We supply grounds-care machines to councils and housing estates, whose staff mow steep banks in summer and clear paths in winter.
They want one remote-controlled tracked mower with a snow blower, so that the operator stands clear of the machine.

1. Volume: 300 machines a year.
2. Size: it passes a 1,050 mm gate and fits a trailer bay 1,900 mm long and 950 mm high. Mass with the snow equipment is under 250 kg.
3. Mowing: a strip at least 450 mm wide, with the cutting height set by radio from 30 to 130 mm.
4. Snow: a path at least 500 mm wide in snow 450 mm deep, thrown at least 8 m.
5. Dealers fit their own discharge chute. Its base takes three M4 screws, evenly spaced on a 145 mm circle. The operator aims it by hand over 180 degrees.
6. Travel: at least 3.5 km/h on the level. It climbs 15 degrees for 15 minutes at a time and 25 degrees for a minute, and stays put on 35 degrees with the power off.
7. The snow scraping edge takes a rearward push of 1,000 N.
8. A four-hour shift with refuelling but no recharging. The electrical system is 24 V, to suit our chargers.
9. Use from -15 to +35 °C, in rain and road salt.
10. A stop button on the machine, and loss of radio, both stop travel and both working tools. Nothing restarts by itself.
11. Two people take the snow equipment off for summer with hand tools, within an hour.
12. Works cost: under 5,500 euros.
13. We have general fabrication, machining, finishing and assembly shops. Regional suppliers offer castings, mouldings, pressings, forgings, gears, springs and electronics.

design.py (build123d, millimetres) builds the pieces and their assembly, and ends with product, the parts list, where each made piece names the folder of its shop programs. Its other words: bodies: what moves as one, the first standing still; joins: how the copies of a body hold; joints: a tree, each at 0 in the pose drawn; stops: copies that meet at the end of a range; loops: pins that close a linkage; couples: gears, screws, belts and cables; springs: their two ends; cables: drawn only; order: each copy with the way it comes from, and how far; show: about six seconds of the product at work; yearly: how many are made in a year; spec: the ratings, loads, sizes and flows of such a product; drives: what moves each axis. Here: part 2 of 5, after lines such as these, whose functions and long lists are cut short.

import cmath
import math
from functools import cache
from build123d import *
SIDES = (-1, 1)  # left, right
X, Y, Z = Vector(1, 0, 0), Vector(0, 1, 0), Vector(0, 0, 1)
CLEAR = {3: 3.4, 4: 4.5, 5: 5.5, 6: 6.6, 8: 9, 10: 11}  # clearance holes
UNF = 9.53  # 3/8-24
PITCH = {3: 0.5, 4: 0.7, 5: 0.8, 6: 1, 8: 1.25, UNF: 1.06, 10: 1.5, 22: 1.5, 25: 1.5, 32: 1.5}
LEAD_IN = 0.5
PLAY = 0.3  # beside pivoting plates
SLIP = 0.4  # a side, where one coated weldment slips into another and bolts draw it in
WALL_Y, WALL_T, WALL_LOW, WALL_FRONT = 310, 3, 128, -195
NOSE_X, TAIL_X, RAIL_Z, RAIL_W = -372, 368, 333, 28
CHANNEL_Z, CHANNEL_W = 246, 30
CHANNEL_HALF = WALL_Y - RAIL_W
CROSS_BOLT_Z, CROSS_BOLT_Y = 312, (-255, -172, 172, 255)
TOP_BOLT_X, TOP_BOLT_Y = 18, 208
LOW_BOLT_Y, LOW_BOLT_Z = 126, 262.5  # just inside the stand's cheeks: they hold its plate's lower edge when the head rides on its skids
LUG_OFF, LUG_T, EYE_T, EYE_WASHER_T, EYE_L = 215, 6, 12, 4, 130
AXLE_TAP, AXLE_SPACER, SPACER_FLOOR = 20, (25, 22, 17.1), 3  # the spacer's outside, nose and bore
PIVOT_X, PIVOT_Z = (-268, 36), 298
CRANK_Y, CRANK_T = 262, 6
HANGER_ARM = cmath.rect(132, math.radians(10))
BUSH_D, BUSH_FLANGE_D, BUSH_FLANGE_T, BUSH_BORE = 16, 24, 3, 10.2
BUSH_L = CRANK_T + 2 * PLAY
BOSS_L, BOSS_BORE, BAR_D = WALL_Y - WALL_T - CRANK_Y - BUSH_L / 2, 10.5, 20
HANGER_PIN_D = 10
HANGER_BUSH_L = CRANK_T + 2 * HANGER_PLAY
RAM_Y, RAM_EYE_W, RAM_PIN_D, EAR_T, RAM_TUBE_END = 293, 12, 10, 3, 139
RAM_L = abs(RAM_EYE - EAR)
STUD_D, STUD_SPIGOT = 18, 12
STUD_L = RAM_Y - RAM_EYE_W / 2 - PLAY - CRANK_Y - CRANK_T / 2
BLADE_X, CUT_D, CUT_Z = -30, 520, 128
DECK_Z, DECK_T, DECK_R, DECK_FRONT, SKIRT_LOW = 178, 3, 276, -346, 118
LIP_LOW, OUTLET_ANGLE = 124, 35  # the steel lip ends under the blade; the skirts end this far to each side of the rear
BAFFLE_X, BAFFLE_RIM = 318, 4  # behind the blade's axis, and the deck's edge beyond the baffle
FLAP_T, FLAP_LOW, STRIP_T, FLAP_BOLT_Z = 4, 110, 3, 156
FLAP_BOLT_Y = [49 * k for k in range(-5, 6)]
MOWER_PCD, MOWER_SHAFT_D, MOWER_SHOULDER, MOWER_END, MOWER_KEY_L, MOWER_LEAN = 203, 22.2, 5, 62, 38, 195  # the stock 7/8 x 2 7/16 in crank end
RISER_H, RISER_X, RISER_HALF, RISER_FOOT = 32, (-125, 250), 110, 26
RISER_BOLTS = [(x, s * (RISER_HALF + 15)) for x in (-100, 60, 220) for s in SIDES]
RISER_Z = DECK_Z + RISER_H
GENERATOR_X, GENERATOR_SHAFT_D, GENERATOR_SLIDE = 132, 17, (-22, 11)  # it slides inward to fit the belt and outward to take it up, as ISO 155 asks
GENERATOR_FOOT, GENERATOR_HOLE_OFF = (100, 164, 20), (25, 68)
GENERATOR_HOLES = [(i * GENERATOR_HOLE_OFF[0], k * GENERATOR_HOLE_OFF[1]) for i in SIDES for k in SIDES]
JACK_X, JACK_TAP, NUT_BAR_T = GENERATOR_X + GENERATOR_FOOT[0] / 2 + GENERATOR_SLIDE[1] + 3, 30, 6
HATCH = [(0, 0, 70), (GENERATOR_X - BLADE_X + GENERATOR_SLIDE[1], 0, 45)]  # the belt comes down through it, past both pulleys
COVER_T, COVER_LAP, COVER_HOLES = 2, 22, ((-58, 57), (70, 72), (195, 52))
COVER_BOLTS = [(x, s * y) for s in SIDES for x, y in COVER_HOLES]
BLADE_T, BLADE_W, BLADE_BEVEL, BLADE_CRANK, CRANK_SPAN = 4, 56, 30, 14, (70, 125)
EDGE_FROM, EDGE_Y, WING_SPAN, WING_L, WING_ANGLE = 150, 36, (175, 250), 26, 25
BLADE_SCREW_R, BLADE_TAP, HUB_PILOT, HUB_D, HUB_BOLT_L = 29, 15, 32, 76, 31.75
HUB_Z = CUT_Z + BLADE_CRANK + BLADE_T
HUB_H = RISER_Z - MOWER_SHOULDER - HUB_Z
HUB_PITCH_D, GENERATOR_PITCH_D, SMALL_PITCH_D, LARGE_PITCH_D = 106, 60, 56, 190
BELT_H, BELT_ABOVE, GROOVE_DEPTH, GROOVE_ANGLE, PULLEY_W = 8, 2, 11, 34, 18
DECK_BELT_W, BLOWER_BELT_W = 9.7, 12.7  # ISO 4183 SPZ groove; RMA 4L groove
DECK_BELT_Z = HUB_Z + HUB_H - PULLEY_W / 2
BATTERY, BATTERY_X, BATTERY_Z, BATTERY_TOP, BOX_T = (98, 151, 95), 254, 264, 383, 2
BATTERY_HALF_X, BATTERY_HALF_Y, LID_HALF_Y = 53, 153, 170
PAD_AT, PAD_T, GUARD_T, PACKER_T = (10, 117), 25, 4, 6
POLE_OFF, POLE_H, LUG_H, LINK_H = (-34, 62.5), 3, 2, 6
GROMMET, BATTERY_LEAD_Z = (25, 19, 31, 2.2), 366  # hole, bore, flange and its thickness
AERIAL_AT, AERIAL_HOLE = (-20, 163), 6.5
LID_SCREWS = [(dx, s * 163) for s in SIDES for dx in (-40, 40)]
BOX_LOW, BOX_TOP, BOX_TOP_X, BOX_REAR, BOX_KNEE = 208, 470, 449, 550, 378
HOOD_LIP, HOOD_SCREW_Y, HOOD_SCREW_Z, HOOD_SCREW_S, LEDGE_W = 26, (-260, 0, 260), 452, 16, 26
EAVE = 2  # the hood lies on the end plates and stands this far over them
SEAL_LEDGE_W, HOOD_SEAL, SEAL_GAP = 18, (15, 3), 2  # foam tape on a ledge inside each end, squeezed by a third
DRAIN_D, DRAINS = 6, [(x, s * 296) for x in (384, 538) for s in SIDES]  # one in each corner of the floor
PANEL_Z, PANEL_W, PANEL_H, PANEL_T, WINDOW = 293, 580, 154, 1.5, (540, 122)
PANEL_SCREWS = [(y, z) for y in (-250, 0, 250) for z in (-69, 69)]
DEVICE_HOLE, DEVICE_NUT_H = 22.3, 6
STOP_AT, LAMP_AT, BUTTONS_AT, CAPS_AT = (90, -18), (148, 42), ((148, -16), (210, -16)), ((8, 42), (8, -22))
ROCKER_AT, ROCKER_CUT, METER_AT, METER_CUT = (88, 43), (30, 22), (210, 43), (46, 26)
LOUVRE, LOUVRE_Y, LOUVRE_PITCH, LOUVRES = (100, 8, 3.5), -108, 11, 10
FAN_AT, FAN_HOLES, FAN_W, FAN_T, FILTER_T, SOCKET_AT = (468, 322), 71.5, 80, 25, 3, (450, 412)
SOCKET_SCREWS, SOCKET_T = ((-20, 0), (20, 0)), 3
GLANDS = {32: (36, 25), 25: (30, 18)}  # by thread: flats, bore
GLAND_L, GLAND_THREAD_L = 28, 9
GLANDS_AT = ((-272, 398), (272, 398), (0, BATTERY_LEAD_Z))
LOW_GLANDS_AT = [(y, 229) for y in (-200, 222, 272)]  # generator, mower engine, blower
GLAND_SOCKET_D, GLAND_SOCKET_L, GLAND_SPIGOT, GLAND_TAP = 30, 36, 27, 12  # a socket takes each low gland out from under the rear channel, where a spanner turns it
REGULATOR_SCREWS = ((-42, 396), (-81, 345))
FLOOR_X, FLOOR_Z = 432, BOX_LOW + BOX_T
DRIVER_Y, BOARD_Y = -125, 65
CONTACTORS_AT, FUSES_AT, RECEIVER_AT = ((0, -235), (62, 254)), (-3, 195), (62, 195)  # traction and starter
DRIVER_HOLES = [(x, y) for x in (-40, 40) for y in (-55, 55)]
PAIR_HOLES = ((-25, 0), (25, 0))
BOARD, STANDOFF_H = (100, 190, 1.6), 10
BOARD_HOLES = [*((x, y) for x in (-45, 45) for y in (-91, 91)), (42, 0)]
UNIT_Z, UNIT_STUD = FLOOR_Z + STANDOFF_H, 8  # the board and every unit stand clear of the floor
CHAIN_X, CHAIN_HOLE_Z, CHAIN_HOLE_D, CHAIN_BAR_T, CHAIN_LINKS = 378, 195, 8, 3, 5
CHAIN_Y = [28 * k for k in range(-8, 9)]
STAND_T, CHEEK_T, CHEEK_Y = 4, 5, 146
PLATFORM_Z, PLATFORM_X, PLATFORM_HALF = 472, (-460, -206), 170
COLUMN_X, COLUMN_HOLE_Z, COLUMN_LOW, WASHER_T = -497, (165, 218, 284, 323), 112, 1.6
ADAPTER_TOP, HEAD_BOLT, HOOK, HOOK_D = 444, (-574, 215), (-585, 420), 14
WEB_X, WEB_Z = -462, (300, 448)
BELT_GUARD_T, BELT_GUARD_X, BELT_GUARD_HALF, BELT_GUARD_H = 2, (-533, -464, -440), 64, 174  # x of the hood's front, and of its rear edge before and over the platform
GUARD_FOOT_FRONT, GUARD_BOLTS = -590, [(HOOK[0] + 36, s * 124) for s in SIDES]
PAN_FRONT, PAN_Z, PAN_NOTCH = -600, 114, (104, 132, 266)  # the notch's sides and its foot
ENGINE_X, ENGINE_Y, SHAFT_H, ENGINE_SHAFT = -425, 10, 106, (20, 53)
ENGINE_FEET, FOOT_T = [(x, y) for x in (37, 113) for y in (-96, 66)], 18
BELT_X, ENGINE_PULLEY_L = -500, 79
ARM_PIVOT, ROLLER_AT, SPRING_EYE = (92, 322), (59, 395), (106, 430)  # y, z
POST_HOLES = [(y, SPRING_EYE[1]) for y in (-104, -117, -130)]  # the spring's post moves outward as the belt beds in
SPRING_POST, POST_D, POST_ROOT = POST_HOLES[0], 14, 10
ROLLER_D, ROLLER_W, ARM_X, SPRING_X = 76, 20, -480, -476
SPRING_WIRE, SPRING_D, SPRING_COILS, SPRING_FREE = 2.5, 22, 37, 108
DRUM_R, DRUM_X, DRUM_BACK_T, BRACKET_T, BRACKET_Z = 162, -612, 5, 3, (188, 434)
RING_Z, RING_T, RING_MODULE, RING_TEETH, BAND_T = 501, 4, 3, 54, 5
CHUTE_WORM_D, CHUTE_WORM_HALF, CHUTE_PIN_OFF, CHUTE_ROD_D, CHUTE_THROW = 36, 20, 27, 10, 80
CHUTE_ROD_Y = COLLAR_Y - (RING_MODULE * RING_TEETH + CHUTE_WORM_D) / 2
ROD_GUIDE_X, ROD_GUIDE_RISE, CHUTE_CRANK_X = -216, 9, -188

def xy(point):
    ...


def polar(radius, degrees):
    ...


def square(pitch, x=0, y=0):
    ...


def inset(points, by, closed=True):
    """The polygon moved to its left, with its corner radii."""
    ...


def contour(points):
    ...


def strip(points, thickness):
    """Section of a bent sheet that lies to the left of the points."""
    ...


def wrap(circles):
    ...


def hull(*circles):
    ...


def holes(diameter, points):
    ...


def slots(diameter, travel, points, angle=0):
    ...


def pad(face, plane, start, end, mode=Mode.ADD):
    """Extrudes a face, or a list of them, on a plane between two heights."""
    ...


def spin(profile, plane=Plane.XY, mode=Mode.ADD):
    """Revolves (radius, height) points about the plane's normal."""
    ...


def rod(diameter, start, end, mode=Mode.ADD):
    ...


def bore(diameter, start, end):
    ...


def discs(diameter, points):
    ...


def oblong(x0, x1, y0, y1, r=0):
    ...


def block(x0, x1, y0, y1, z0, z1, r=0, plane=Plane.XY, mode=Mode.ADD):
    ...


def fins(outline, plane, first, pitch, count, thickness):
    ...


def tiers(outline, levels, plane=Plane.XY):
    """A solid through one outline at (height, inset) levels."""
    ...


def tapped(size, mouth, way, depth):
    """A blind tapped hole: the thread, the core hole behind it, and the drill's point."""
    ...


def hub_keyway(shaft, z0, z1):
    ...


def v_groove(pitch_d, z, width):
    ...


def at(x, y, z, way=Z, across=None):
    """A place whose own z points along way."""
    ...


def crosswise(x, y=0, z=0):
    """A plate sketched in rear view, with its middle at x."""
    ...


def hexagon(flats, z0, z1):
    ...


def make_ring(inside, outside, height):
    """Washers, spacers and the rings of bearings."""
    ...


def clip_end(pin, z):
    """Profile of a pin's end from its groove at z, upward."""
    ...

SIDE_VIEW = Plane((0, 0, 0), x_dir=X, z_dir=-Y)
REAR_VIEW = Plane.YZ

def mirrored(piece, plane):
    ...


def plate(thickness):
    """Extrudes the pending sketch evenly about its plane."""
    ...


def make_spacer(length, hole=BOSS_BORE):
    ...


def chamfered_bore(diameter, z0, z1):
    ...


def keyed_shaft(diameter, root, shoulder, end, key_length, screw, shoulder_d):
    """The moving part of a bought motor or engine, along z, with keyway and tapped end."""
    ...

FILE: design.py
@cache
def make_crank_stud():
    spigot, r = STUD_SPIGOT / 2, STUD_D / 2
    with BuildPart() as part:
        spin([(0, -4), (spigot - LEAD_IN, -4), (spigot, LEAD_IN - 4), (spigot, 0), (r, 0), (r, STUD_L - 1), (r - 1, STUD_L), (RAM_PIN_D / 2, STUD_L), *clip_end(RAM_PIN_D, STUD_L + RAM_EYE_W + 2 * PLAY)])
    return part.part


BAR_HALF = CRANK_Y - CRANK_T / 2


@cache
def make_cross_bar():
    with BuildPart() as part:
        Cylinder(BAR_D / 2, 2 * BAR_HALF)
        for s in SIDES:
            tapped(10, (0, 0, s * BAR_HALF), -s * Z, AXLE_TAP)
    return part.part


def flanged_bush(length):
    r, flange = BUSH_D / 2, BUSH_FLANGE_D / 2
    with BuildPart() as part:
        spin([(BUSH_BORE / 2, -BUSH_FLANGE_T), (flange, -BUSH_FLANGE_T), (flange, 0), (r, 0), (r, length - 0.3), (r - 0.3, length), (BUSH_BORE / 2, length)])
    return part.part


@cache
def make_pivot_bush():
    return flanged_bush(BUSH_L)


@cache
def make_hanger_bush():
    return flanged_bush(HANGER_BUSH_L)


@cache
def make_actuator_housing():
    """About its rear pin; the rod points along +x and the motor lies at +y."""
    with BuildPart() as part:
        pad(hull((0, 0, 10), (22, 0, 12)), Plane.XY, -RAM_EYE_W / 2, RAM_EYE_W / 2)
        pad(hull((0, 0, 18), (40, 0, 20)), REAR_VIEW, 22, 52)
        pad(hull((0, 0, 19), (40, 0, 21)) - hull((0, 0, 17.4), (40, 0, 19.4)), REAR_VIEW, 36.5, 37.5, Mode.SUBTRACT)  # the gear case's seam
        rod(33, (52, 0, 0), (RAM_TUBE_END, 0, 0))
        bore(20.1, (45, 0, 0), (RAM_TUBE_END, 0, 0))
        Hole(RAM_PIN_D / 2 + 0.1)
    return part.part


@cache
def make_actuator_wiper():
    with BuildPart() as part:
        spin([(10.05, RAM_TUBE_END), (16.5, RAM_TUBE_END), (16.5, RAM_TUBE_END + 11, 3), (10.05, RAM_TUBE_END + 11)], REAR_VIEW)
    return part.part


@cache
def make_actuator_motor():
    """With its rimmed end cap and two tie screws."""
    axis = REAR_VIEW.shift_origin((0, 40, 0))
    with BuildPart() as part:
        spin([(0, 52), (19, 52), (19, 120), (18.4, 120), (18.4, 121), (19, 121), (19, 127, 1), (17, 127), (17, 126), (7, 126), (6, 130), (0, 130)], axis)
        pad(discs(5.5, [polar(12, a) for a in (45, 225)]), axis, 126, 128)
    return part.part


@cache
def make_actuator_rod():
    with BuildPart() as part:
        spin([(0, 108), (10, 108), (10, RAM_L + 8), (8, RAM_L + 10), (0, RAM_L + 10)], REAR_VIEW)
        for s in SIDES:
            block(RAM_L - 13, RAM_L + 11, -11, 11, s * RAM_EYE_W / 2, s * 11, mode=Mode.SUBTRACT)
        with Locations((RAM_L, 0)):
            Hole(RAM_PIN_D / 2 + 0.1)
    return part.part


# ---------------------------------------------------------------- deck

MOWER_HOLES = [polar(MOWER_PCD / 2, a) for a in (60, 180, 300)]
DECK_NOSE = DECK_FRONT - BLADE_X
SKIRT_R = DECK_R - 4
SKIRT_END = polar(SKIRT_R, OUTLET_ANGLE)


@cache
def make_deck_top():
    """About the blade's axis, with its upper face at z = 0."""
    bend, tail, half = 2 * DECK_T, BAFFLE_X + DECK_T + BAFFLE_RIM, SKIRT_END[1] + DECK_T + BAFFLE_RIM
    side = [(DECK_NOSE + bend, -DECK_R, 0), (DECK_R, -DECK_R, 70), (DECK_R, -half, 10), (tail, -half, 10)]
    with BuildPart() as part:
        with BuildSketch():
            add(contour([*side, *((x, -y, r) for x, y, r in side[::-1])]))
            add(hull(*HATCH), mode=Mode.SUBTRACT)
            holes(CLEAR[6], COVER_BOLTS)
            holes(CLEAR[8], RISER_BOLTS)
        extrude(amount=-DECK_T)
        pad(strip([(DECK_NOSE + bend, 0), (DECK_NOSE, 0, bend), (DECK_NOSE, LIP_LOW - DECK_Z)], DECK_T), SIDE_VIEW, -DECK_R, DECK_R)
        for y in FLAP_BOLT_Y:
            bore(CLEAR[6], (DECK_NOSE, y, FLAP_BOLT_Z - DECK_Z), (DECK_NOSE + DECK_T, y, FLAP_BOLT_Z - DECK_Z))
    return part.part


SKIRT_H = DECK_Z - DECK_T - SKIRT_LOW


@cache
def make_deck_skirt():
    """The left one, about its middle height; turned over, it is the right one. It butts on the front lip, with its corners cut to clear the bend."""
    corner, front, half = SKIRT_R * math.tan(math.radians(90 - OUTLET_ANGLE) / 2), DECK_NOSE + DECK_T, SKIRT_H / 2
    with BuildPart() as part:
        with BuildSketch():
            add(strip([(front, -SKIRT_R), (corner, -SKIRT_R, SKIRT_R), polar(SKIRT_R, -OUTLET_ANGLE)], DECK_T))
        plate(SKIRT_H)
        pad([contour([(front, s * half), (front + DECK_T, s * half), (front, s * (half - DECK_T))]) for s in SIDES], SIDE_VIEW, 0, DECK_R, Mode.SUBTRACT)
    return part.part


@cache
def make_rear_baffle():
    """Closes the skirts' ring at every height of cut, down to 10 mm under the blade; the grass falls out of it downward, ahead of the chains"""
    x, y = SKIRT_END
    with BuildPart() as part:
        with BuildSketch():
            add(strip([(x, y), (BAFFLE_X, y, DECK_T), (BAFFLE_X, -y, DECK_T), (x, -y)], DECK_T))
        plate(SKIRT_H)
    return part.part


@cache
def make_belt_cover():
    """The right half of the hatch's cover; turned over, it is the left one. Both come off from below, past the hub"""
    with BuildPart() as part:
        with BuildSketch():
            add(hull(*[(x, y, r + COVER_LAP) for x, y, r in HATCH]))
            add(contour(oblong(-DECK_R, DECK_R, PLAY, DECK_R)), mode=Mode.INTERSECT)
            holes(HUB_D + 4, [(0, 0)])
            holes(CLEAR[6], COVER_HOLES)
        plate(COVER_T)
    return part.part


@cache
def make_riser():
    """Carries engine and generator; their belt runs in it, over the deck and out of the cut"""
    half, foot, t = RISER_HALF, RISER_HALF + RISER_FOOT, DECK_T
    x, travel = GENERATOR_X - BLADE_X + sum(GENERATOR_SLIDE) / 2, GENERATOR_SLIDE[1] - GENERATOR_SLIDE[0]
    with BuildPart() as part:
        pad(strip([(foot, t), (half, t, t), (half, RISER_H, 2 * t), (-half, RISER_H, 2 * t), (-half, t, t), (-foot, t)], t), REAR_VIEW, *RISER_X)
        with BuildSketch():
            Circle(20)
            with Locations(*MOWER_HOLES, *RISER_BOLTS):
                Circle(CLEAR[8] / 2)
            with Locations((x, 0)):
                SlotCenterToCenter(travel, GENERATOR_HUB_D + 4)
                with Locations(*GENERATOR_HOLES):
                    SlotCenterToCenter(travel, CLEAR[8])
        extrude(amount=RISER_H, mode=Mode.SUBTRACT)
    return part.part


@cache
def make_jack_lug():
    """A bolt through it draws the generator outward"""
    half = GENERATOR_FOOT[2] / 2
    with BuildPart() as part:
        with BuildSketch():
            add(contour([(-22, -half), (22, -half), (14, half, 5), (-14, half, 5)]))
            holes(CLEAR[8], [(0, 0)])
        plate(LUG_T)
    return part.part


NUT_BAR_HOLES = [(s * GENERATOR_HOLE_OFF[0], 0) for s in SIDES]


@cache
def make_nut_bar():
    """Slides under the riser with the generator, so that its bolts are tightened from above"""
    with BuildPart() as part:
        with BuildSketch():
            RectangleRounded(2 * GENERATOR_HOLE_OFF[0] + 22, 22, 4)
            holes(8, NUT_BAR_HOLES)
        extrude(amount=-NUT_BAR_T)
    return part.part


HANGER_Z = PIVOT_Z + HANGER_ARM.imag
HANGER_X = [x + HANGER_ARM.real for x in PIVOT_X]
HANGER_Y = CRANK_Y - HANGER_BUSH_L / 2 - CRANK_T / 2


@cache
def make_hanger():
    foot = DECK_Z - HANGER_Z
    with BuildPart() as part:
        with BuildSketch():
            add(contour([(-24, foot), (24, foot), (13, 14, 12), (-13, 14, 12)]))
            holes(HANGER_PIN_D + 0.4, [(0, 0)])
        plate(CRANK_T)
    return part.part


@cache
def make_flap():
    with BuildPart() as part:
        with BuildSketch():
            add(contour(oblong(-DECK_R, DECK_R, FLAP_LOW - FLAP_BOLT_Z, 14, 4)))
            holes(CLEAR[6], [(y, 0) for y in FLAP_BOLT_Y])
        plate(FLAP_T)
    return part.part


@cache
def make_flap_strip():
    with BuildPart() as part:
        with BuildSketch():
            RectangleRounded(2 * DECK_R, 26, 3)
            holes(CLEAR[6], [(y, 0) for y in FLAP_BOLT_Y])
        plate(STRIP_T)
    return part.part


@cache
def make_blade_hub():
    """Carries the blade under the deck and drives the generator's belt over it"""
    r, rim, pilot, under = HUB_D / 2, HUB_PITCH_D / 2 + BELT_ABOVE, HUB_PILOT / 2, HUB_H - PULLEY_W
    low = 0.5 - BLADE_T
    with BuildPart() as part:
        spin([(0, low), (pilot - LEAD_IN, low), (pilot, low + LEAD_IN), (pilot, 0), (r - 1, 0), (r, 1), (r, under), (rim - 1, under), (rim, under + 1),
              *v_groove(HUB_PITCH_D, DECK_BELT_Z - HUB_Z, DECK_BELT_W), (rim, HUB_H - 1), (rim - 1, HUB_H), (0, HUB_H)])
        chamfered_bore(MOWER_SHAFT_D, low, HUB_H)
        hub_keyway(MOWER_SHAFT_D, low, HUB_H)
        for s in SIDES:
            tapped(8, (s * BLADE_SCREW_R, 0, 0), Z, BLADE_TAP)
    return part.part


BLADE_TIP = math.sqrt((CUT_D / 2) ** 2 - EDGE_Y ** 2)


@cache
def make_blade():
    """One bar, cranked so that its screws lie over the cut, with a wing behind each edge that lifts the grass. It turns clockwise from above.
    If a strike shears the two driving screws, it stays on its pilot under the middle bolt"""
    half, t, bend, (top, foot) = BLADE_W / 2, BLADE_T, 2 * BLADE_T, CRANK_SPAN
    arm = [(top, BLADE_CRANK, bend), (foot, 0, bend + t), (BLADE_TIP, 0)]
    wing = polar(WING_L, WING_ANGLE)
    with BuildPart() as part:
        pad(strip([*((-p[0], *p[1:]) for p in arm[::-1]), *arm], t), SIDE_VIEW, -half, half)
        for s in SIDES:
            end = Plane((0, 0, 0), x_dir=s * Y, z_dir=s * X)
            pad(contour([(s * x, s * y) for x, y in ((EDGE_FROM, -half), (EDGE_FROM + 15, -EDGE_Y), (BLADE_TIP, -EDGE_Y), (BLADE_TIP, -half))]), Plane.XY, 0, t)
            pad(strip([(half, 0), (half + t, 0, bend + t), (half + t + wing[0], wing[1])], t), end, *WING_SPAN)
            pad(contour([(-EDGE_Y, LEAD_IN), ((t - LEAD_IN) / math.tan(math.radians(BLADE_BEVEL)) - EDGE_Y, t), (-EDGE_Y, t)]), end, EDGE_FROM, BLADE_TIP, Mode.SUBTRACT)
            bore(CLEAR[8], (s * BLADE_SCREW_R, 0, BLADE_CRANK), (s * BLADE_SCREW_R, 0, BLADE_CRANK + t))
        bore(HUB_PILOT + 0.3, (0, 0, BLADE_CRANK), (0, 0, BLADE_CRANK + t))
    return part.part


def small_pulley(pitch_d, belt_w, shaft, length, hub_d):
    """The groove lies at z = 0 and the hub reaches up."""
    rim, half = pitch_d / 2 + BELT_ABOVE, PULLEY_W / 2
    with BuildPart() as part:
        spin([(0, -half), (rim - 1, -half), (rim, 1 - half), *v_groove(pitch_d, 0, belt_w), (rim, half - 1), (rim - 1, half), (hub_d / 2, half), (hub_d / 2, length - half - LEAD_IN),
              (hub_d / 2 - LEAD_IN, length - half), (0, length - half)])
        chamfered_bore(shaft, -half, length - half)
        hub_keyway(shaft, -half, length - half)
    return part.part


GENERATOR_PULLEY_L, GENERATOR_HUB_D = 22, 30


@cache
def make_generator_pulley():
    return small_pulley(GENERATOR_PITCH_D, DECK_BELT_W, GENERATOR_SHAFT_D, GENERATOR_PULLEY_L, GENERATOR_HUB_D)


GENERATOR_SHOULDER = RISER_Z - DECK_BELT_Z + PULLEY_W / 2 - GENERATOR_PULLEY_L
JACK_THREAD = [(GENERATOR_FOOT[0] / 2 - depth, 0, GENERATOR_FOOT[2] / 2) for depth in (0, JACK_TAP)]


@cache
def make_generator_body():
    x, y, foot = GENERATOR_FOOT
    with BuildPart() as part:
        block(-x / 2, x / 2, -y / 2, y / 2, 0, foot, 12)
        spin([(0, foot), (48, foot), (53, foot + 6), (53, 108), (44, 120), (0, 120)])
        for k in range(12):
            block(50, 60, -3, 3, 32, 100, plane=Plane.XY.rotated((0, 0, 30 * k + 15)), mode=Mode.SUBTRACT)
        bore(22.1, (0, 0, 0), (0, 0, 50))
        pad(discs(CLEAR[8], GENERATOR_HOLES), Plane.XY, 0, foot, Mode.SUBTRACT)
        bore(8, *JACK_THREAD)
    return part.part


@cache
def make_generator_shaft():
    return keyed_shaft(GENERATOR_SHAFT_D, -49.9, GENERATOR_SHOULDER, GENERATOR_SHOULDER + GENERATOR_PULLEY_L - 1, 18, 6, 22)


MOWER_CAP = (104, -98, 198)
MOWER_BARREL = Plane((0, 0, 78), x_dir=polar(1, MOWER_LEAN + 90), z_dir=polar(1, MOWER_LEAN))


@cache
def make_mower_block():
    """Vertical-shaft engine about its shaft, on its mounting face: sump, crankcase, finned cylinder, head and starter."""
    with BuildPart() as part:
        spin([(0, 0), (86, 0), (86, 22), (84, 24), (84, 110), (76, 135), (0, 135)])
        for x, y in MOWER_HOLES:
            pad(hull((x, y, 12), (0.7 * x, 0.7 * y, 20)), Plane.XY, 0, 22)
        block(-36, 36, -38, 38, 60, 245, 12, MOWER_BARREL)
        block(-44, 44, -46, 46, 226, 248, 12, MOWER_BARREL)
        rod(58, (35, 105, 45), (35, 105, 135))
        bore(28.1, (0, 0, 0), (0, 0, 60))
        pad(discs(8, MOWER_HOLES), Plane.XY, 0, 20, Mode.SUBTRACT)
        fins(oblong(-50, 50, -52, 52, 14), MOWER_BARREL, 104, 11, 11, 4)
    return part.part


@cache
def make_mower_valve_cover():
    with BuildPart() as part:
        add(tiers(oblong(-42, 42, -44, 44, 16), ((248, 0), (251, 0), (251.5, 6), (268, 8), (274, 14)), MOWER_BARREL))
    return part.part


@cache
def make_mower_shroud():
    """The red cowl and fuel tank, with the choke's slide in its left side."""
    plan = [(-232, -85, 40), (-90, -145, 200), (146, -138, 45), (146, 138, 45), (-90, 145, 200), (-232, 60, 40)]
    with BuildPart() as part:
        add(tiers(plan, ((135, 14), (148, 3), (178, 0), (190, 4), (198, 14), (202, 30))))
        add(tiers([(-165, -70, 60), (-40, -118, 150), (105, -85, 70), (105, 95, 70), (-40, 118, 150), (-165, 60, 60)], ((195, 0), (216, 8), (224, 20))))
        pad(contour([(-240, 172), (-120, 226), (-240, 226)]), SIDE_VIEW, -150, 150, Mode.SUBTRACT)
        block(-55, 0, 151, 163, 130, 150, 2, SIDE_VIEW, Mode.SUBTRACT)
        block(-32, -24, 154, 160, 130, 144, 1, SIDE_VIEW)
    return part.part


def scalloped_cap(x, y, z, diameter, height):
    r = diameter / 2
    spin([(0, 0), (0.75 * r, 0), (0.75 * r, 0.25 * height), (r, 0.25 * height), (r, height - 4), (r - 6, height), (0, height)], Plane((x, y, z)))
    pad(discs(0.66 * r, [polar(1.22 * r, 45 * k) for k in range(8)]), Plane((x, y, z)), 0.2 * height, height, Mode.SUBTRACT)


@cache
def make_mower_recoil():
    with BuildPart() as part:
        spin([(0, 224), (88, 224), (84, 234, 8), (55, 242, 60), (0, 242)], Plane((-12, 0, 0)))
        block(70, 86, 5, 75, 224, 244, 6)
        vents = [(math.sqrt(70 ** 2 - y ** 2), y) for y in range(-56, 57, 14)]
        pad([contour(oblong(-12 - reach, reach - 12, y - 3, y + 3)) for reach, y in vents], Plane.XY, 233, 243, Mode.SUBTRACT)
    return part.part


@cache
def make_mower_fuel_cap():
    with BuildPart() as part:
        scalloped_cap(0, 0, 0, 58, 30)
        add(Pos(*-Vector(MOWER_CAP)) * make_mower_shroud(), mode=Mode.SUBTRACT)
    return part.part


@cache
def make_mower_air_box():
    with BuildPart() as part:
        add(tiers(oblong(-235, -120, -222, -138, 24), ((40, 8), (50, 0), (122, 0), (136, 6), (142, 18))))
        rod(20, (-222, -150, 85), (-222, -95, 85))
        add([make_mower_block(), make_mower_valve_cover(), make_mower_shroud()], mode=Mode.SUBTRACT)
    return part.part


@cache
def make_mower_silencer():
    with BuildPart() as part:
        add(tiers(oblong(-225, -95, 60, 150, 18), ((28, 8), (36, 0), (118, 0), (126, 8))))
        for k in range(6):
            block(-205, -115, 147, 151, 44 + 12 * k, 49 + 12 * k, mode=Mode.SUBTRACT)
        rod(30, (-190, 62, 80), (-190, -10, 80))
        add(make_mower_block(), mode=Mode.SUBTRACT)
    return part.part


@cache
def make_mower_shaft():
    return keyed_shaft(MOWER_SHAFT_D, -59.9, MOWER_SHOULDER, MOWER_END, MOWER_KEY_L, UNF, 28)


# ---------------------------------------------------------------- batteries and control box

BATTERY_H = BATTERY_TOP - BATTERY_Z


@cache
def make_battery_tray():
    """Floor and rear wall."""
    half = BATTERY_HALF_X
    with BuildPart() as part:
        pad(strip([(-half, 0), (half, 0, 2 * BOX_T), (half, BATTERY_H)], BOX_T), SIDE_VIEW, -BATTERY_HALF_Y, BATTERY_HALF_Y)
        bore(GROMMET[0], (half - BOX_T, 0, BATTERY_LEAD_Z - BATTERY_Z), (half, 0, BATTERY_LEAD_Z - BATTERY_Z))
    return part.part


@cache
def make_tray_front():
    """Welded on, as a U this deep would strike the brake's punch"""
    with BuildPart() as part:
        with BuildSketch():
            add(contour(oblong(-BATTERY_HALF_Y, BATTERY_HALF_Y, BOX_T, BATTERY_H)))
        extrude(amount=BOX_T)
    return part.part


@cache
def tray_end():
    """Closes the tray and reaches back to the rear channel; its inner face lies at y = 0."""
    half, bend, tail = BATTERY_HALF_X, 2 * BOX_T, TAIL_X - WALL_T - BATTERY_X
    low, high = CHANNEL_Z + 12 - BATTERY_Z, RAIL_Z - 9 - BATTERY_Z
    with BuildPart() as part:
        with BuildSketch(SIDE_VIEW):
            add(contour([(-half, 0), (half, low), (tail - bend, low), (tail - bend, high), (half + 16, high, 6), (half, high + 30), (half, BATTERY_H - bend), (-half, BATTERY_H - bend)]))
        extrude(amount=-BOX_T)
        pad(strip([(LID_HALF_Y - BATTERY_HALF_Y, BATTERY_H), (0, BATTERY_H, bend), (0, BATTERY_H - bend)], BOX_T), REAR_VIEW, -half, half)
        pad(strip([(tail - bend, 0), (tail, 0, bend), (tail, 34)], BOX_T), Plane.XY, low, high)
        bore(CLEAR[8], (tail, CROSS_BOLT_Y[2] - BATTERY_HALF_Y, CROSS_BOLT_Z - BATTERY_Z), (tail - BOX_T, CROSS_BOLT_Y[2] - BATTERY_HALF_Y, CROSS_BOLT_Z - BATTERY_Z))
        for x, y in LID_SCREWS[2:]:
            bore(CLEAR[4], (x, y - BATTERY_HALF_Y, BATTERY_H), (x, y - BATTERY_HALF_Y, BATTERY_H - BOX_T))
    return part.part


@cache
def make_left_tray_end():
    return mirrored(tray_end(), Plane.XZ)


@cache
def make_right_tray_end():
    x, y = AERIAL_AT[0], AERIAL_AT[1] - BATTERY_HALF_Y
    with BuildPart() as part:
        add(tray_end())
        bore(AERIAL_HOLE, (x, y, BATTERY_H), (x, y, BATTERY_H - BOX_T))
    return part.part


@cache
def make_aerial():
    """A whip on a bulkhead stem, standing on z = 0."""
    with BuildPart() as part:
        spin([(0, -9), (3, -9), (3, 0), (5, 0), (5, 22), (4.2, 24), (5, 26), (3.5, 80, 3), (0, 80)])
    return part.part


@cache
def make_battery_lid():
    with BuildPart() as part:
        with BuildSketch():
            RectangleRounded(2 * BATTERY_HALF_X, 2 * LID_HALF_Y, 4)
            holes(CLEAR[4], LID_SCREWS)
            slots(12, 10, [(AERIAL_AT[0], AERIAL_AT[1] + 5)], 90)
        extrude(amount=BOX_T)
    return part.part


POLES = [(POLE_OFF[0], s * POLE_OFF[1]) for s in SIDES]
POLE_THREADS = [[(x, y, BATTERY[2] + POLE_H - depth) for depth in (0, 12)] for x, y in POLES]


@cache
def make_battery():
    """With two tapped poles and a strap to lift it by"""
    x, y, z = BATTERY
    with BuildPart() as part:
        add(tiers(oblong(-x / 2, x / 2, -y / 2, y / 2, 4), ((0, 1.5), (1.5, 0), (z, 0))))
        pad(discs(12, POLES), Plane.XY, z, z + POLE_H)
        pad(strip([(-16, z), (-16, z + 14, 6), (44, z + 14, 6), (44, z)], 2), SIDE_VIEW, -8, 8)
        for mouth, floor in POLE_THREADS:
            bore(5, mouth, floor)
    return part.part


@cache
def make_cable_lug():
    """Lies on z = 0, with its barrel toward +x"""
    with BuildPart() as part:
        pad(hull((0, 0, 6), (12, 0, 4)), Plane.XY, 0, LUG_H)
        rod(9, (12, 0, 4.5), (28, 0, 4.5))
        Hole(2.65)
    return part.part


LINK_HALF = BATTERY_HALF_Y - BATTERY[1] / 2 - POLE_OFF[1]


@cache
def make_main_fuse():
    """Links the two batteries, so that no lead is ahead of it"""
    with BuildPart() as part:
        block(-6, 6, -LINK_HALF - 6, LINK_HALF + 6, 0, LUG_H, 2)
        block(-7, 7, -8, 8, 0, LINK_H, 1.5)
        pad(discs(5.5, [(0, s * LINK_HALF) for s in SIDES]), Plane.XY, 0, LUG_H, Mode.SUBTRACT)
    return part.part


@cache
def make_grommet():
    """Its groove takes a sheet that lies under z = 0"""
    hole, inside, flange, t = GROMMET
    with BuildPart() as part:
        spin([(inside / 2, t), (inside / 2, -BOX_T - t), (flange / 2, -BOX_T - t, 1), (flange / 2, -BOX_T), (hole / 2, -BOX_T), (hole / 2, 0), (flange / 2, 0), (flange / 2, t, 1)])
    return part.part


def lining(width, length, thickness):
    with BuildPart() as part:
        with BuildSketch():
            RectangleRounded(width, length, 5)
        extrude(amount=thickness)
    return part.part


@cache
def make_battery_pad():
    """Holds a battery down, squeezed by 28% under the lid"""
    return lining(46, 50, PAD_T)


@cache
def make_battery_packer():
    """Takes up the play beside a battery, squeezed by a third; small, so that one hand draws the battery past it"""
    return lining(20, 30, PACKER_T)


@cache
def make_terminal_guard():
    """Lines the steel lid over the terminals and their leads"""
    return lining(BATTERY[0] - 2, 2 * BATTERY[1], GUARD_T)


BOX_HALF = WALL_Y - BOX_T

@cache
def make_box_base():
    """Front wall and floor, about the corner between them."""
    height, floor = BOX_TOP - 2 * BOX_T - BOX_LOW, FLOOR_X - TAIL_X
    with BuildPart() as part:
        pad(strip([(0, height), (0, 0, 2 * BOX_T), (BOX_REAR - BOX_T - TAIL_X, 0)], BOX_T), SIDE_VIEW, -BOX_HALF, BOX_HALF)
        for diameter, spots in ((CLEAR[8], [(y, CROSS_BOLT_Z) for y in CROSS_BOLT_Y]), (32.5, GLANDS_AT), (GLAND_SPIGOT + 0.3, LOW_GLANDS_AT), (CLEAR[6], REGULATOR_SCREWS),
                                (CLEAR[4], [(y, HOOD_SCREW_Z) for y in HOOD_SCREW_Y])):
            for y, z in spots:
                bore(diameter, (0, y, z - BOX_LOW), (BOX_T, y, z - BOX_LOW))
        for diameter, spots in ((CLEAR[4], FLOOR_SCREWS), (CLEAR[3], [(x, BOARD_Y + y) for x, y in BOARD_HOLES]), (DRAIN_D, [(x - FLOOR_X, y) for x, y in DRAINS])):
            for x, y in spots:
                bore(diameter, (floor + x, y, 0), (floor + x, y, BOX_T))
    return part.part


FLOOR_SCREWS = [*((x, DRIVER_Y + y) for x, y in DRIVER_HOLES), *((a + x, b + y) for a, b in (*CONTACTORS_AT, FUSES_AT, RECEIVER_AT) for x, y in PAIR_HOLES)]
HOOD = [(BOX_REAR, BOX_LOW), (BOX_REAR, BOX_KNEE, 2 * BOX_T), (BOX_TOP_X, BOX_TOP, 2 * BOX_T)]
KNEE = complex(BOX_REAR, BOX_KNEE)
BEVEL = (complex(BOX_TOP_X, BOX_TOP) - KNEE) / abs(complex(BOX_TOP_X, BOX_TOP) - KNEE)
BEVEL_OUT = Vector(BEVEL.imag, 0, -BEVEL.real)
BACK_KNEE = (BOX_REAR, BOX_KNEE + BOX_T / BEVEL.real, 2 * BOX_T)
HOOD_SCREWS = [*(at(TAIL_X - BOX_T, y, HOOD_SCREW_Z, -X, Z) for y in HOOD_SCREW_Y),
               *(at(BOX_REAR + HOOD_SCREW_S * BEVEL.real, y, BOX_KNEE + HOOD_SCREW_S * BEVEL.imag, BEVEL_OUT, Y) for y in HOOD_SCREW_Y)]
ABOUT_WINDOW = Pos(-BOX_REAR, 0, -PANEL_Z)


def under_hood(depth, front, radius):
    """The line that lies so deep under the hood's outer face, from the back's ledge forward to an x."""
    start, corner, end = inset([xy(KNEE + BEVEL * LEDGE_W), HOOD[2][:2], (front, BOX_TOP)], depth, False)
    return [start, (*corner[:2], radius), end]


def hood_holes(places):
    for place in places:
        pad(discs(CLEAR[4], [(0, 0)]), Plane(ABOUT_WINDOW * place), -3 * BOX_T, BOX_T, Mode.SUBTRACT)


@cache
def make_box_hood():
    """Laps over all four walls, comes off by six screws and lays all the wiring open from above; about the middle of the panel's window."""
    lip, half, eave = TAIL_X - BOX_T, BOX_HALF - SLIP, WALL_Y + EAVE
    with BuildPart() as part:
        pad(Pos(-BOX_REAR, -PANEL_Z) * strip([xy(KNEE + BEVEL), HOOD[2], (lip, BOX_TOP, 2 * BOX_T), (lip, BOX_TOP - HOOD_LIP)], BOX_T), SIDE_VIEW, -half, half)
        pad(Pos(-BOX_REAR, -PANEL_Z) * strip([xy(KNEE + BEVEL), HOOD[2], (lip + 2 * BOX_T, BOX_TOP)], BOX_T), SIDE_VIEW, -eave, eave)
        hood_holes(HOOD_SCREWS)
    return part.part


SEAL_LINE = [(x - BOX_REAR, z - PANEL_Z, r) for x, z, r in under_hood(BOX_T + SEAL_GAP, TAIL_X + BOX_T, 2 * BOX_T)]


@cache
def make_seal_ledge():
    with BuildPart() as part:
        pad(strip(SEAL_LINE, BOX_T), SIDE_VIEW, -SEAL_LEDGE_W / 2, SEAL_LEDGE_W / 2)
    return part.part


@cache
def make_hood_seal():
    width, thickness = HOOD_SEAL
    with BuildPart() as part:
        pad(strip(SEAL_LINE[::-1], thickness), SIDE_VIEW, -width / 2, width / 2)
    return part.part


@cache
def make_box_back():
    """The rear wall, with a ledge under the hood; about the middle of the panel's window."""
    with BuildPart() as part:
        pad(Pos(-BOX_REAR, -PANEL_Z) * strip([HOOD[0], BACK_KNEE, xy(KNEE + BEVEL * (LEDGE_W + 1j * BOX_T))], BOX_T), SIDE_VIEW, -BOX_HALF, BOX_HALF)
        with BuildSketch(REAR_VIEW):
            RectangleRounded(*WINDOW, 6)
            with Locations(*PANEL_SCREWS):
                Circle(CLEAR[4] / 2)
        extrude(amount=-BOX_T, mode=Mode.SUBTRACT)
        hood_holes(HOOD_SCREWS[3:])
    return part.part


def box_end():
    """Sketches an end of the control box about its fan."""
    _, ridge, front = under_hood(BOX_T, TAIL_X - BOX_T, BOX_T)
    add(Pos(-FAN_AT[0], -FAN_AT[1]) * contour([HOOD[0], BACK_KNEE, ridge, (*front[:2], 4), (296, 362, 8), (296, RAIL_Z + 2), (TAIL_X + 1, RAIL_Z + 2), (TAIL_X + 1, BOX_LOW)]))
    holes(CLEAR[4], square(FAN_HOLES))


@cache
def make_left_box_end():
    with BuildPart() as part:
        with BuildSketch():
            box_end()
            holes(FAN_W - 6, [(0, 0)])
            with Locations((SOCKET_AT[0] - FAN_AT[0], SOCKET_AT[1] - FAN_AT[1])):
                holes(DEVICE_HOLE, [(0, 0)])
                holes(CLEAR[4], SOCKET_SCREWS)
        plate(BOX_T)
    return part.part


@cache
def make_right_box_end():
    with BuildPart() as part:
        with BuildSketch():
            box_end()
            with PolarLocations(0, 20):
                add(hull((15, 0, 1.2), (39, 0, 3)), mode=Mode.SUBTRACT)
        plate(BOX_T)
    return part.part


LOUVRE_SPOTS = [(LOUVRE_Y, (k - (LOUVRES - 1) / 2) * LOUVRE_PITCH) for k in range(LOUVRES)]
DEVICE_SPOTS = [STOP_AT, LAMP_AT, *BUTTONS_AT, *CAPS_AT]


def louvre_hood(drop):
    length, width, height = LOUVRE
    foot, ridge = length / 2, length / 2 - height
    return Solid.make_loft([Wire.make_polygon([(-foot, y, -drop), (foot, y, -drop), (half, y, rise - drop), (-half, y, rise - drop)])
                            for y, half, rise in ((-width / 2, ridge, height), (width / 2, foot, 0.01))], ruled=True)


@cache
def make_panel():
    with BuildPart() as part:
        with BuildSketch():
            Rectangle(PANEL_W, PANEL_H)
            holes(CLEAR[4], PANEL_SCREWS)
            holes(DEVICE_HOLE, DEVICE_SPOTS)
            for spot, cut in ((ROCKER_AT, ROCKER_CUT), (METER_AT, METER_CUT)):
                with Locations(spot):
                    Rectangle(*cut, mode=Mode.SUBTRACT)
        extrude(amount=PANEL_T)
        add([Pos(x, y, PANEL_T) * louvre_hood(0) for x, y in LOUVRE_SPOTS])
        add([Pos(x, y, PANEL_T) * louvre_hood(PANEL_T) for x, y in LOUVRE_SPOTS], mode=Mode.SUBTRACT)
    return part.part


def panel_device(head):
    """A 22 mm device: its head stands on z = 0."""
    with BuildPart() as part:
        spin([(0, -42), (9, -42), (9, -16), (11, -16), (11, 0), *head])
    return part.part


@cache
def make_stop_button():
    return panel_device([(15, 0), (15, 9), (9, 11), (9, 20), (20, 20), (20, 28, 3), (12, 34, 10), (0, 34)])


@cache
def make_push_button():
    return panel_device([(14.5, 0), (14.5, 7), (13, 9), (11.5, 9), (11.5, 7), (10.5, 7), (10.5, 11), (0, 11)])


@cache
def make_lamp():
    return panel_device([(14.5, 0), (14.5, 12, 5), (0, 14)])


@cache
def make_capped_device():
    return panel_device([(14, 0), (14, 4), (12, 4), (12, 13, 2), (0, 13)])


@cache
def make_charging_socket():
    with BuildPart() as part:
        pad(hull((*SOCKET_SCREWS[0], 6), (0, 0, 16), (*SOCKET_SCREWS[1], 6), (0, 0, 16)), Plane.XY, 0, SOCKET_T)
        spin([(0, -26), (10.8, -26), (10.8, 0), (13, 0), (13, 12, 2), (0, 12)])
        pad(discs(CLEAR[4], SOCKET_SCREWS), Plane.XY, 0, SOCKET_T, Mode.SUBTRACT)
    return part.part


def snap_in(cut, depth):
    """The body of a device that snaps into the panel behind its bezel."""
    x, y = cut[0] / 2 - 0.15, cut[1] / 2 - 0.15
    block(-x - 3, x + 3, -y - 3, y + 3, 0, 3, 2)
    block(-x, x, -y, y, -depth, 0)
    pad(contour([(-x - 0.6, -PANEL_T), (-x, -9), (x, -9), (x + 0.6, -PANEL_T)]), SIDE_VIEW, -4, 4)


@cache
def make_rocker():
    with BuildPart() as part:
        snap_in(ROCKER_CUT, 26)
        pad(contour([(-12, 3), (12, 3), (12, 9), (0, 5), (-12, 4)]), SIDE_VIEW, -8, 8)
    return part.part


@cache
def make_voltmeter():
    with BuildPart() as part:
        snap_in(METER_CUT, 20)
        block(-19, 19, -8, 8, 2, 3, 1, mode=Mode.SUBTRACT)
    return part.part


@cache
def make_fan():
    with BuildPart() as part:
        with BuildSketch():
            RectangleRounded(FAN_W, FAN_W, 4)
            holes(FAN_W - 4, [(0, 0)])
            holes(4, square(FAN_HOLES))
            Circle(16)
            with PolarLocations(26, 7):
                Rectangle(28, 2, rotation=20)
        extrude(amount=FAN_T)
    return part.part


@cache
def make_fan_filter():
    with BuildPart() as part:
        with BuildSketch():
            RectangleRounded(FAN_W + 4, FAN_W + 4, 4)
            holes(CLEAR[4], square(FAN_HOLES))
            with GridLocations(1, 6, 1, 11):
                Rectangle(60, 3, mode=Mode.SUBTRACT)
        extrude(amount=FILTER_T)
    return part.part


@cache
def make_gland(size):
    """Its cap lies outside the box; the insert that grips each cable is drawn as one bore"""
    flats, inside = GLANDS[size]
    with BuildPart() as part:
        hexagon(flats, 0, 5)
        hexagon(flats, 10, 20)
        spin([(0, -GLAND_THREAD_L), (size / 2, -GLAND_THREAD_L), (size / 2, 15), (flats / 2 - 1, 15), (flats / 2 - 1, GLAND_L, 3), (0, GLAND_L)])
        Hole(inside / 2)
    return part.part


@cache
def make_gland_nut(size):
    with BuildPart() as part:
        hexagon(GLANDS[size][0] + 2, 0, DEVICE_NUT_H)
        Hole(size / 2)
    return part.part


@cache
def make_gland_socket():
    """Stands on the box's front wall at z = 0, tapped M25 x 1.5 at its free end"""
    r, spigot, core, length = GLAND_SOCKET_D / 2, GLAND_SPIGOT / 2, (25 - PITCH[25]) / 2, GLAND_SOCKET_L
    with BuildPart() as part:
        spin([(core + LEAD_IN, -BOX_T), (spigot, -BOX_T), (spigot, 0), (r, 0), (r, length - LEAD_IN), (r - LEAD_IN, length), (core, length), (core, LEAD_IN - BOX_T)])
        bore(25, (0, 0, length), (0, 0, length - GLAND_TAP))
    return part.part


@cache
def make_socket_bush():
    """Keeps the cables off the socket's inner edge"""
    r, inside, flange = (25 - PITCH[25]) / 2 + 0.04, GLANDS[25][1] / 2 + 1, GLAND_SOCKET_D / 2
    with BuildPart() as part:
        spin([(inside, -8), (r - LEAD_IN, -8), (r, LEAD_IN - 8), (r, 0), (flange, 0), (flange, 2), (inside, 2, 1.5)])
    return part.part


def foot_holes(spots, size=4, depth=10):
    for x, y in spots:
        bore(size, (x, y, 0), (x, y, depth))


@cache
def make_motor_driver():
    with BuildPart() as part:
        block(-48, 48, -62, 62, 0, 32, 3)
        for k in range(9):
            block(-44 + 8 * k, -42 + 8 * k, -58, 58, 32, 46)
        for k in range(6):
            rod(9, (38, 20 * k - 50, 32), (38, 20 * k - 50, 42))
        foot_holes(DRIVER_HOLES)
    return part.part


def terminal_unit(width, height, posts):
    """A small bought unit on two screws, with its terminal posts on top."""
    with BuildPart() as part:
        block(-32, 32, -width / 2, width / 2, 0, height, 5)
        for x, y in posts:
            rod(7, (x, y, height), (x, y, height + 10))
        foot_holes(PAIR_HOLES)
    return part.part


@cache
def make_contactor():
    return terminal_unit(46, 52, square(28))


FUSE_POSTS = {"in": (-24, 0), **{name: (x, y) for name, x, y in (("regulator", -4, -11), ("starter", -4, 11), ("control", 20, -11), ("socket", 20, 11))}}


@cache
def make_fuse_box():
    return terminal_unit(44, 24, FUSE_POSTS.values())


@cache
def make_receiver():
    return terminal_unit(36, 16, [(0, -10)])


REGULATOR_POSTS = (8, -20, -48)  # plus, the batteries' minus, the loads' minus


@cache
def make_regulator():
    """About its upper screw; its three posts stand up."""
    (y0, z0), (y1, z1) = REGULATOR_SCREWS
    with BuildPart() as part:
        block(y1 - y0 - 18, 18, z1 - z0 - 12, 10, 0, 18, 6)
        for k in range(8):
            block(y1 - y0 - 13 + 9 * k, y1 - y0 - 11 + 9 * k, z1 - z0 - 8, 6, 18, 30)
        for y in REGULATOR_POSTS:
            rod(7, (y, 10, 10), (y, 20, 10))
        foot_holes([(0, 0), (y1 - y0, z1 - z0)], 6, 12)
    return part.part


@cache
def make_relay_board():
    with BuildPart() as part:
        with BuildSketch():
            Rectangle(*BOARD[:2])
            holes(3.2, BOARD_HOLES)
        extrude(amount=BOARD[2])
    return part.part


@cache
def make_standoff():
    with BuildPart() as part:
        hexagon(5.5, 0, STANDOFF_H)
        bore(3, (0, 0, 0), (0, 0, STANDOFF_H))
    return part.part


@cache
def make_unit_standoff():
    with BuildPart() as part:
        hexagon(7, 0, STANDOFF_H)
        rod(4, (0, 0, STANDOFF_H), (0, 0, STANDOFF_H + UNIT_STUD))
        bore(4, (0, 0, 0), (0, 0, UNIT_STUD))
    return part.part


@cache
def make_chain_bar():
    with BuildPart() as part:
        with BuildSketch():
            add(contour(oblong(CHAIN_Y[0] - 12, CHAIN_Y[-1] + 12, -8, BOX_LOW - CHAIN_HOLE_Z)))
            holes(CHAIN_HOLE_D, [(y, 0) for y in CHAIN_Y])
        plate(CHAIN_BAR_T)
    return part.part


@cache
def make_chain():
    """Links of 3 mm wire, hanging from the top of the first one's eye."""
    wire, eye, pitch = 3, 12, 26
    r = (eye + wire) / 2
    with BuildPart() as link:
        with BuildSketch(Plane((r, 0, -pitch / 2))):
            Circle(wire / 2)
        sweep(path=SIDE_VIEW * wrap([(0, eye / 2 - pitch, r), (0, -eye / 2, r)]))
    with BuildPart() as part:
        add([Pos(0, 0, -(pitch + 0.4) * k) * Rot(0, 0, 90 * k) * link.part.solid() for k in range(CHAIN_LINKS)])
    return part.part


# ---------------------------------------------------------------- stand

STAND_FACE = NOSE_X - STAND_T


@cache
def make_stand_plate():
    """Hooks over the front channel; about that channel's upper front edge."""
    with BuildPart() as part:
        pad(strip([(CHANNEL_W, STAND_T), (-STAND_T, STAND_T, 2 * STAND_T), (-STAND_T, CHANNEL_Z - RAIL_Z)], STAND_T), SIDE_VIEW, 2 - CHANNEL_HALF, CHANNEL_HALF - 2)
        for y in CROSS_BOLT_Y:
            bore(CLEAR[8], (0, y, CROSS_BOLT_Z - RAIL_Z), (-STAND_T, y, CROSS_BOLT_Z - RAIL_Z))
        for s in SIDES:
            bore(CLEAR[8], (TOP_BOLT_X, s * TOP_BOLT_Y, 0), (TOP_BOLT_X, s * TOP_BOLT_Y, STAND_T))
            bore(CLEAR[8], (0, s * LOW_BOLT_Y, LOW_BOLT_Z - RAIL_Z), (-STAND_T, s * LOW_BOLT_Y, LOW_BOLT_Z - RAIL_Z))
    return part.part


@cache
def make_stand_cheek():
    """About the foot of its row of bolts."""
    under, front = PLATFORM_Z - STAND_T, PLATFORM_X[0] + 2 * STAND_T + 2
    with BuildPart() as part:
        with BuildSketch():
            add(Pos(-COLUMN_X, -COLUMN_LOW) * contour([(COLUMN_X - 25, COLUMN_LOW, 3), (-447, COLUMN_LOW, 3), (-447, CHANNEL_Z + 2, 8), (STAND_FACE, CHANNEL_Z + 2),
                                                       (STAND_FACE, RAIL_Z - 4), (-420, RAIL_Z + 6, 14), (-420, 405, 20), (-385, 440, 20), (-300, 446, 6), (-300, under), (front, under),
                                                       (front, 450), (COLUMN_X - 25, 450, 4)]))
            holes(CLEAR[8], [(0, z - COLUMN_LOW) for z in COLUMN_HOLE_Z])
        plate(CHEEK_T)
    return part.part


@cache
def make_platform():
    """About the engine's flange, with its upper face at z = 0."""
    bend, half = 2 * STAND_T, PLATFORM_HALF
    front, rear = (x - ENGINE_X for x in PLATFORM_X)
    with BuildPart() as part:
        pad(strip([(half, -26), (half, 0, bend), (-half, 0, bend), (-half, -26)], STAND_T), REAR_VIEW, front + bend, rear)
        pad(strip([(front + bend, 0), (front, 0, bend), (front, -21)], STAND_T), SIDE_VIEW, bend + 4 - half, half - bend - 4)
        with BuildSketch():
            with Locations(*[(x, ENGINE_Y + y) for x, y in ENGINE_FEET]):
                Circle(CLEAR[8] / 2)
        extrude(amount=-STAND_T, mode=Mode.SUBTRACT)
    return part.part


@cache
def make_stand_web():
    """Ties the cheeks and carries the belt's idler"""
    with BuildPart() as part:
        with BuildSketch():
            add(contour(oblong(CHEEK_T - CHEEK_Y, CHEEK_Y - CHEEK_T, 0, WEB_Z[1] - WEB_Z[0])))
            holes(CLEAR[10], [(ARM_PIVOT[0], ARM_PIVOT[1] - WEB_Z[0])])
            holes(CLEAR[6], [(y, z - WEB_Z[0]) for y, z in POST_HOLES])
        plate(STAND_T)
    return part.part


@cache
def make_rod_guide():
    """About the chute crank's axis; open upward, so that the crank comes away with the head"""
    side, top = -PLATFORM_HALF - CHUTE_ROD_Y, PLATFORM_Z - 2 * STAND_T - RING_Z
    with BuildPart() as part:
        with BuildSketch():
            add(contour([(-16, top - 18, 6), (side, top - 18), (side, top), (side - 2, top + 4), (side - 2, ROD_GUIDE_RISE, 5), (-16, ROD_GUIDE_RISE, 5)]))
            slots(CHUTE_ROD_D + 0.6, 20, [(0, 10)], 90)
        plate(STAND_T)
    return part.part


@cache
def make_adapter_side():
    """Takes the blower head: its notch catches the hook bar."""
    (x, z), r, front = HOOK, HOOK_D / 2 + 0.3, DRUM_X + DRUM_BACK_T + 4
    with BuildPart() as part:
        with BuildSketch():
            add(Pos(-COLUMN_X, -COLUMN_LOW) * contour([(front, COLUMN_LOW, 3), (COLUMN_X + 24, COLUMN_LOW, 3), (COLUMN_X + 24, ADAPTER_TOP, 3), (x + r + 8, ADAPTER_TOP), (x + r, z + 8),
                                                       (x + r, z - r + 0.3, r), (x - r, z - r + 0.3, r), (x - r, z + 8, 2), (front, z + 8, 2)]))
            holes(CLEAR[8], [(0, z - COLUMN_LOW) for z in COLUMN_HOLE_Z])
            holes(CLEAR[10], [(HEAD_BOLT[0] - COLUMN_X, HEAD_BOLT[1] - COLUMN_LOW)])
        plate(STAND_T)
    return part.part


ADAPTER_Y = CHEEK_Y + SLIP
BRACKET_Y = ADAPTER_Y + STAND_T
HEAD_Y = BRACKET_Y + SLIP


@cache
def make_adapter_top():
    with BuildPart() as part:
        with BuildSketch():
            RectangleRounded(32, 2 * BRACKET_Y, 2)
            holes(CLEAR[6], [(0, y) for _, y in GUARD_BOLTS])
        extrude(amount=STAND_T)
    return part.part


@cache
def make_guard_foot():
    """Lies on the adapter's top, between the stand's cheeks; the belt comes up through its window"""
    t, half, inner = BELT_GUARD_T, CHEEK_Y - CHEEK_T - 3, BELT_GUARD_HALF - BELT_GUARD_T
    rear = BELT_GUARD_X[1] - BELT_GUARD_X[0]
    with BuildPart() as part:
        with BuildSketch():
            add(contour(oblong(GUARD_FOOT_FRONT - BELT_GUARD_X[0], rear, -half, half, 3)))
            add(contour(oblong(t, rear + 1, -inner, inner)), mode=Mode.SUBTRACT)
            holes(CLEAR[6], [(x - BELT_GUARD_X[0], y) for x, y in GUARD_BOLTS])
        extrude(amount=t)
    return part.part


@cache
def make_belt_guard():
    """The hood over the belt's upper run; stands on its foot, and the engine's crankcase closes its open rear"""
    t, half, height = BELT_GUARD_T, BELT_GUARD_HALF, BELT_GUARD_H
    step, length = (x - BELT_GUARD_X[0] for x in BELT_GUARD_X[1:])
    with BuildPart() as part:
        pad(strip([(length, half), (0, half, 2 * t), (0, -half, 2 * t), (length, -half)], t), Plane.XY, 0, height - 2 * t - 1)
        pad(strip([(length, height), (0, height, 2 * t), (0, height - 20)], t), SIDE_VIEW, 2 * t + 1 - half, half - 2 * t - 1)
        block(step, length + 1, -half - 1, half + 1, -1, 26, mode=Mode.SUBTRACT)
    return part.part


@cache
def make_pulley_pan():
    """Closes the stand behind and under the large pulley; about the web's rear face. The clutch's lead comes in by the notch"""
    t, height, half, (left, right, low) = BELT_GUARD_T, WEB_Z[0] - PAN_Z, CHEEK_Y - CHEEK_T, PAN_NOTCH
    front = PAN_FRONT - WEB_X - STAND_T
    with BuildPart() as part:
        pad(strip([(front, 0), (0, 0, 2 * t), (0, height)], t), SIDE_VIEW, -half, half)
        block(-2 * t, t, left, right, low - PAN_Z, height + 1, mode=Mode.SUBTRACT)
        pad(discs(12, [(front / 2, y) for y in (-100, 0, 100)]), Plane.XY, 0, t, Mode.SUBTRACT)
    return part.part


ARM_BOSS_L = WEB_X - ARM_X - BUSH_L / 2


@cache
def make_arm_boss():
    return make_spacer(ARM_BOSS_L)


POST_GROOVE = WEB_X - SPRING_X
POST_L = POST_GROOVE + 5


@cache
def make_spring_post():
    r, root, inside = POST_D / 2, POST_ROOT / 2, CLEAR[6] / 2
    with BuildPart() as part:
        spin([(inside, 0), (r, 0), (r, POST_GROOVE - 2), (root, POST_GROOVE - 2), (root, POST_GROOVE + 2), (r, POST_GROOVE + 2), (r, POST_L - 1), (r - 1, POST_L), (inside, POST_L)])
    return part.part


@cache
def make_idler_arm():
    roller, eye = (xy(complex(*p) - complex(*ARM_PIVOT)) for p in (ROLLER_AT, SPRING_EYE))
    with BuildPart() as part:
        with BuildSketch():
            add(hull((0, 0, 16), (*roller, 14)))
            add(hull((0, 0, 16), (*eye, 8)))
            holes(BUSH_D + 0.3, [(0, 0)])
            holes(CLEAR[10], [roller])
            holes(6, [eye])
        plate(CRANK_T)
    return part.part


ROLLER_HUB = ARM_X - CRANK_T / 2 - BELT_X
SPRING_ENDS = (SPRING_POST[0] + POST_D / 2 + 1, SPRING_EYE[0] - 10.5)
SPRING_L = SPRING_ENDS[1] - SPRING_ENDS[0]


@cache
def make_idler_spring():
    """Pulls 121 N between the post and the arm's eye, which keeps 240 N in a new belt's slack side and 150 N in one 1% longer, where the engine needs 130;
    drawn without the ends of its hooks"""
    return make_ring(SPRING_D - 2 * SPRING_WIRE, SPRING_D, SPRING_L)


@cache
def make_roller_rim():
    with BuildPart() as part:
        r, half = ROLLER_D / 2, ROLLER_W / 2
        spin([(9.1, -half), (r + 3, -half), (r + 3, 1.5 - half), (r, 3 - half), (r, half - 3), (r + 3, half - 1.5), (r + 3, half), (9.1, half)])
    return part.part


# ---------------------------------------------------------------- blower engine, about its shaft's flange at the level of its feet

ENGINE_BARREL = Plane((0, 0, SHAFT_H), x_dir=X, z_dir=(0, *polar(1, 160)))
COVER_BOSSES = ((70, 168), (-22, 174), (-80, 136), (-96, 92), (-70, 44), (62, 62))
OIL_CAPS = (Plane((16, -98, 52), z_dir=(-0.3, -0.7, 0.65)), Plane((16, 74, 44), z_dir=(-0.3, 0.7, 0.65)))

RIGHT_VIEW = Plane((0, 0, 0), x_dir=-X, z_dir=Y)
COVER_EARS = [(62 + i * 48, k * 40) for i in SIDES for k in SIDES]
COWL_EARS = [xy(SHAFT_H * 1j + cmath.rect(108, math.radians(a))) for a in (28, 212, 328)]
DIMPLES, TANK_LUGS = ((12, -140), (-20, -174)), (28, 112)
ENGINE_SCREWS = [*(Location(ENGINE_BARREL) * Pos(x, y, 219) for x, y in COVER_EARS), *(crosswise(200, y, z) for y, z in COWL_EARS), *(Pos(x, y, 334) for x, y in DIMPLES),
                 *(at(x + 7, 76, 194, Y) for x in TANK_LUGS), at(2, -150, 134, -X), at(2, -194, 154, -X), at(14, -214, 296, -Y), at(222, -206, 179, -Y)]


def hex_heads(flats, points):
    return [Pos(*spot) * contour([polar(flats / math.sqrt(3), 60 * k) for k in range(6)]) for spot in points]


@cache
def make_engine_screw_head():
    with BuildPart() as part:
        rod(12, (0, 0, 0), (0, 0, 1))
        pad(hex_heads(8, [(0, 0)]), Plane.XY, 1, 6)
    return part.part
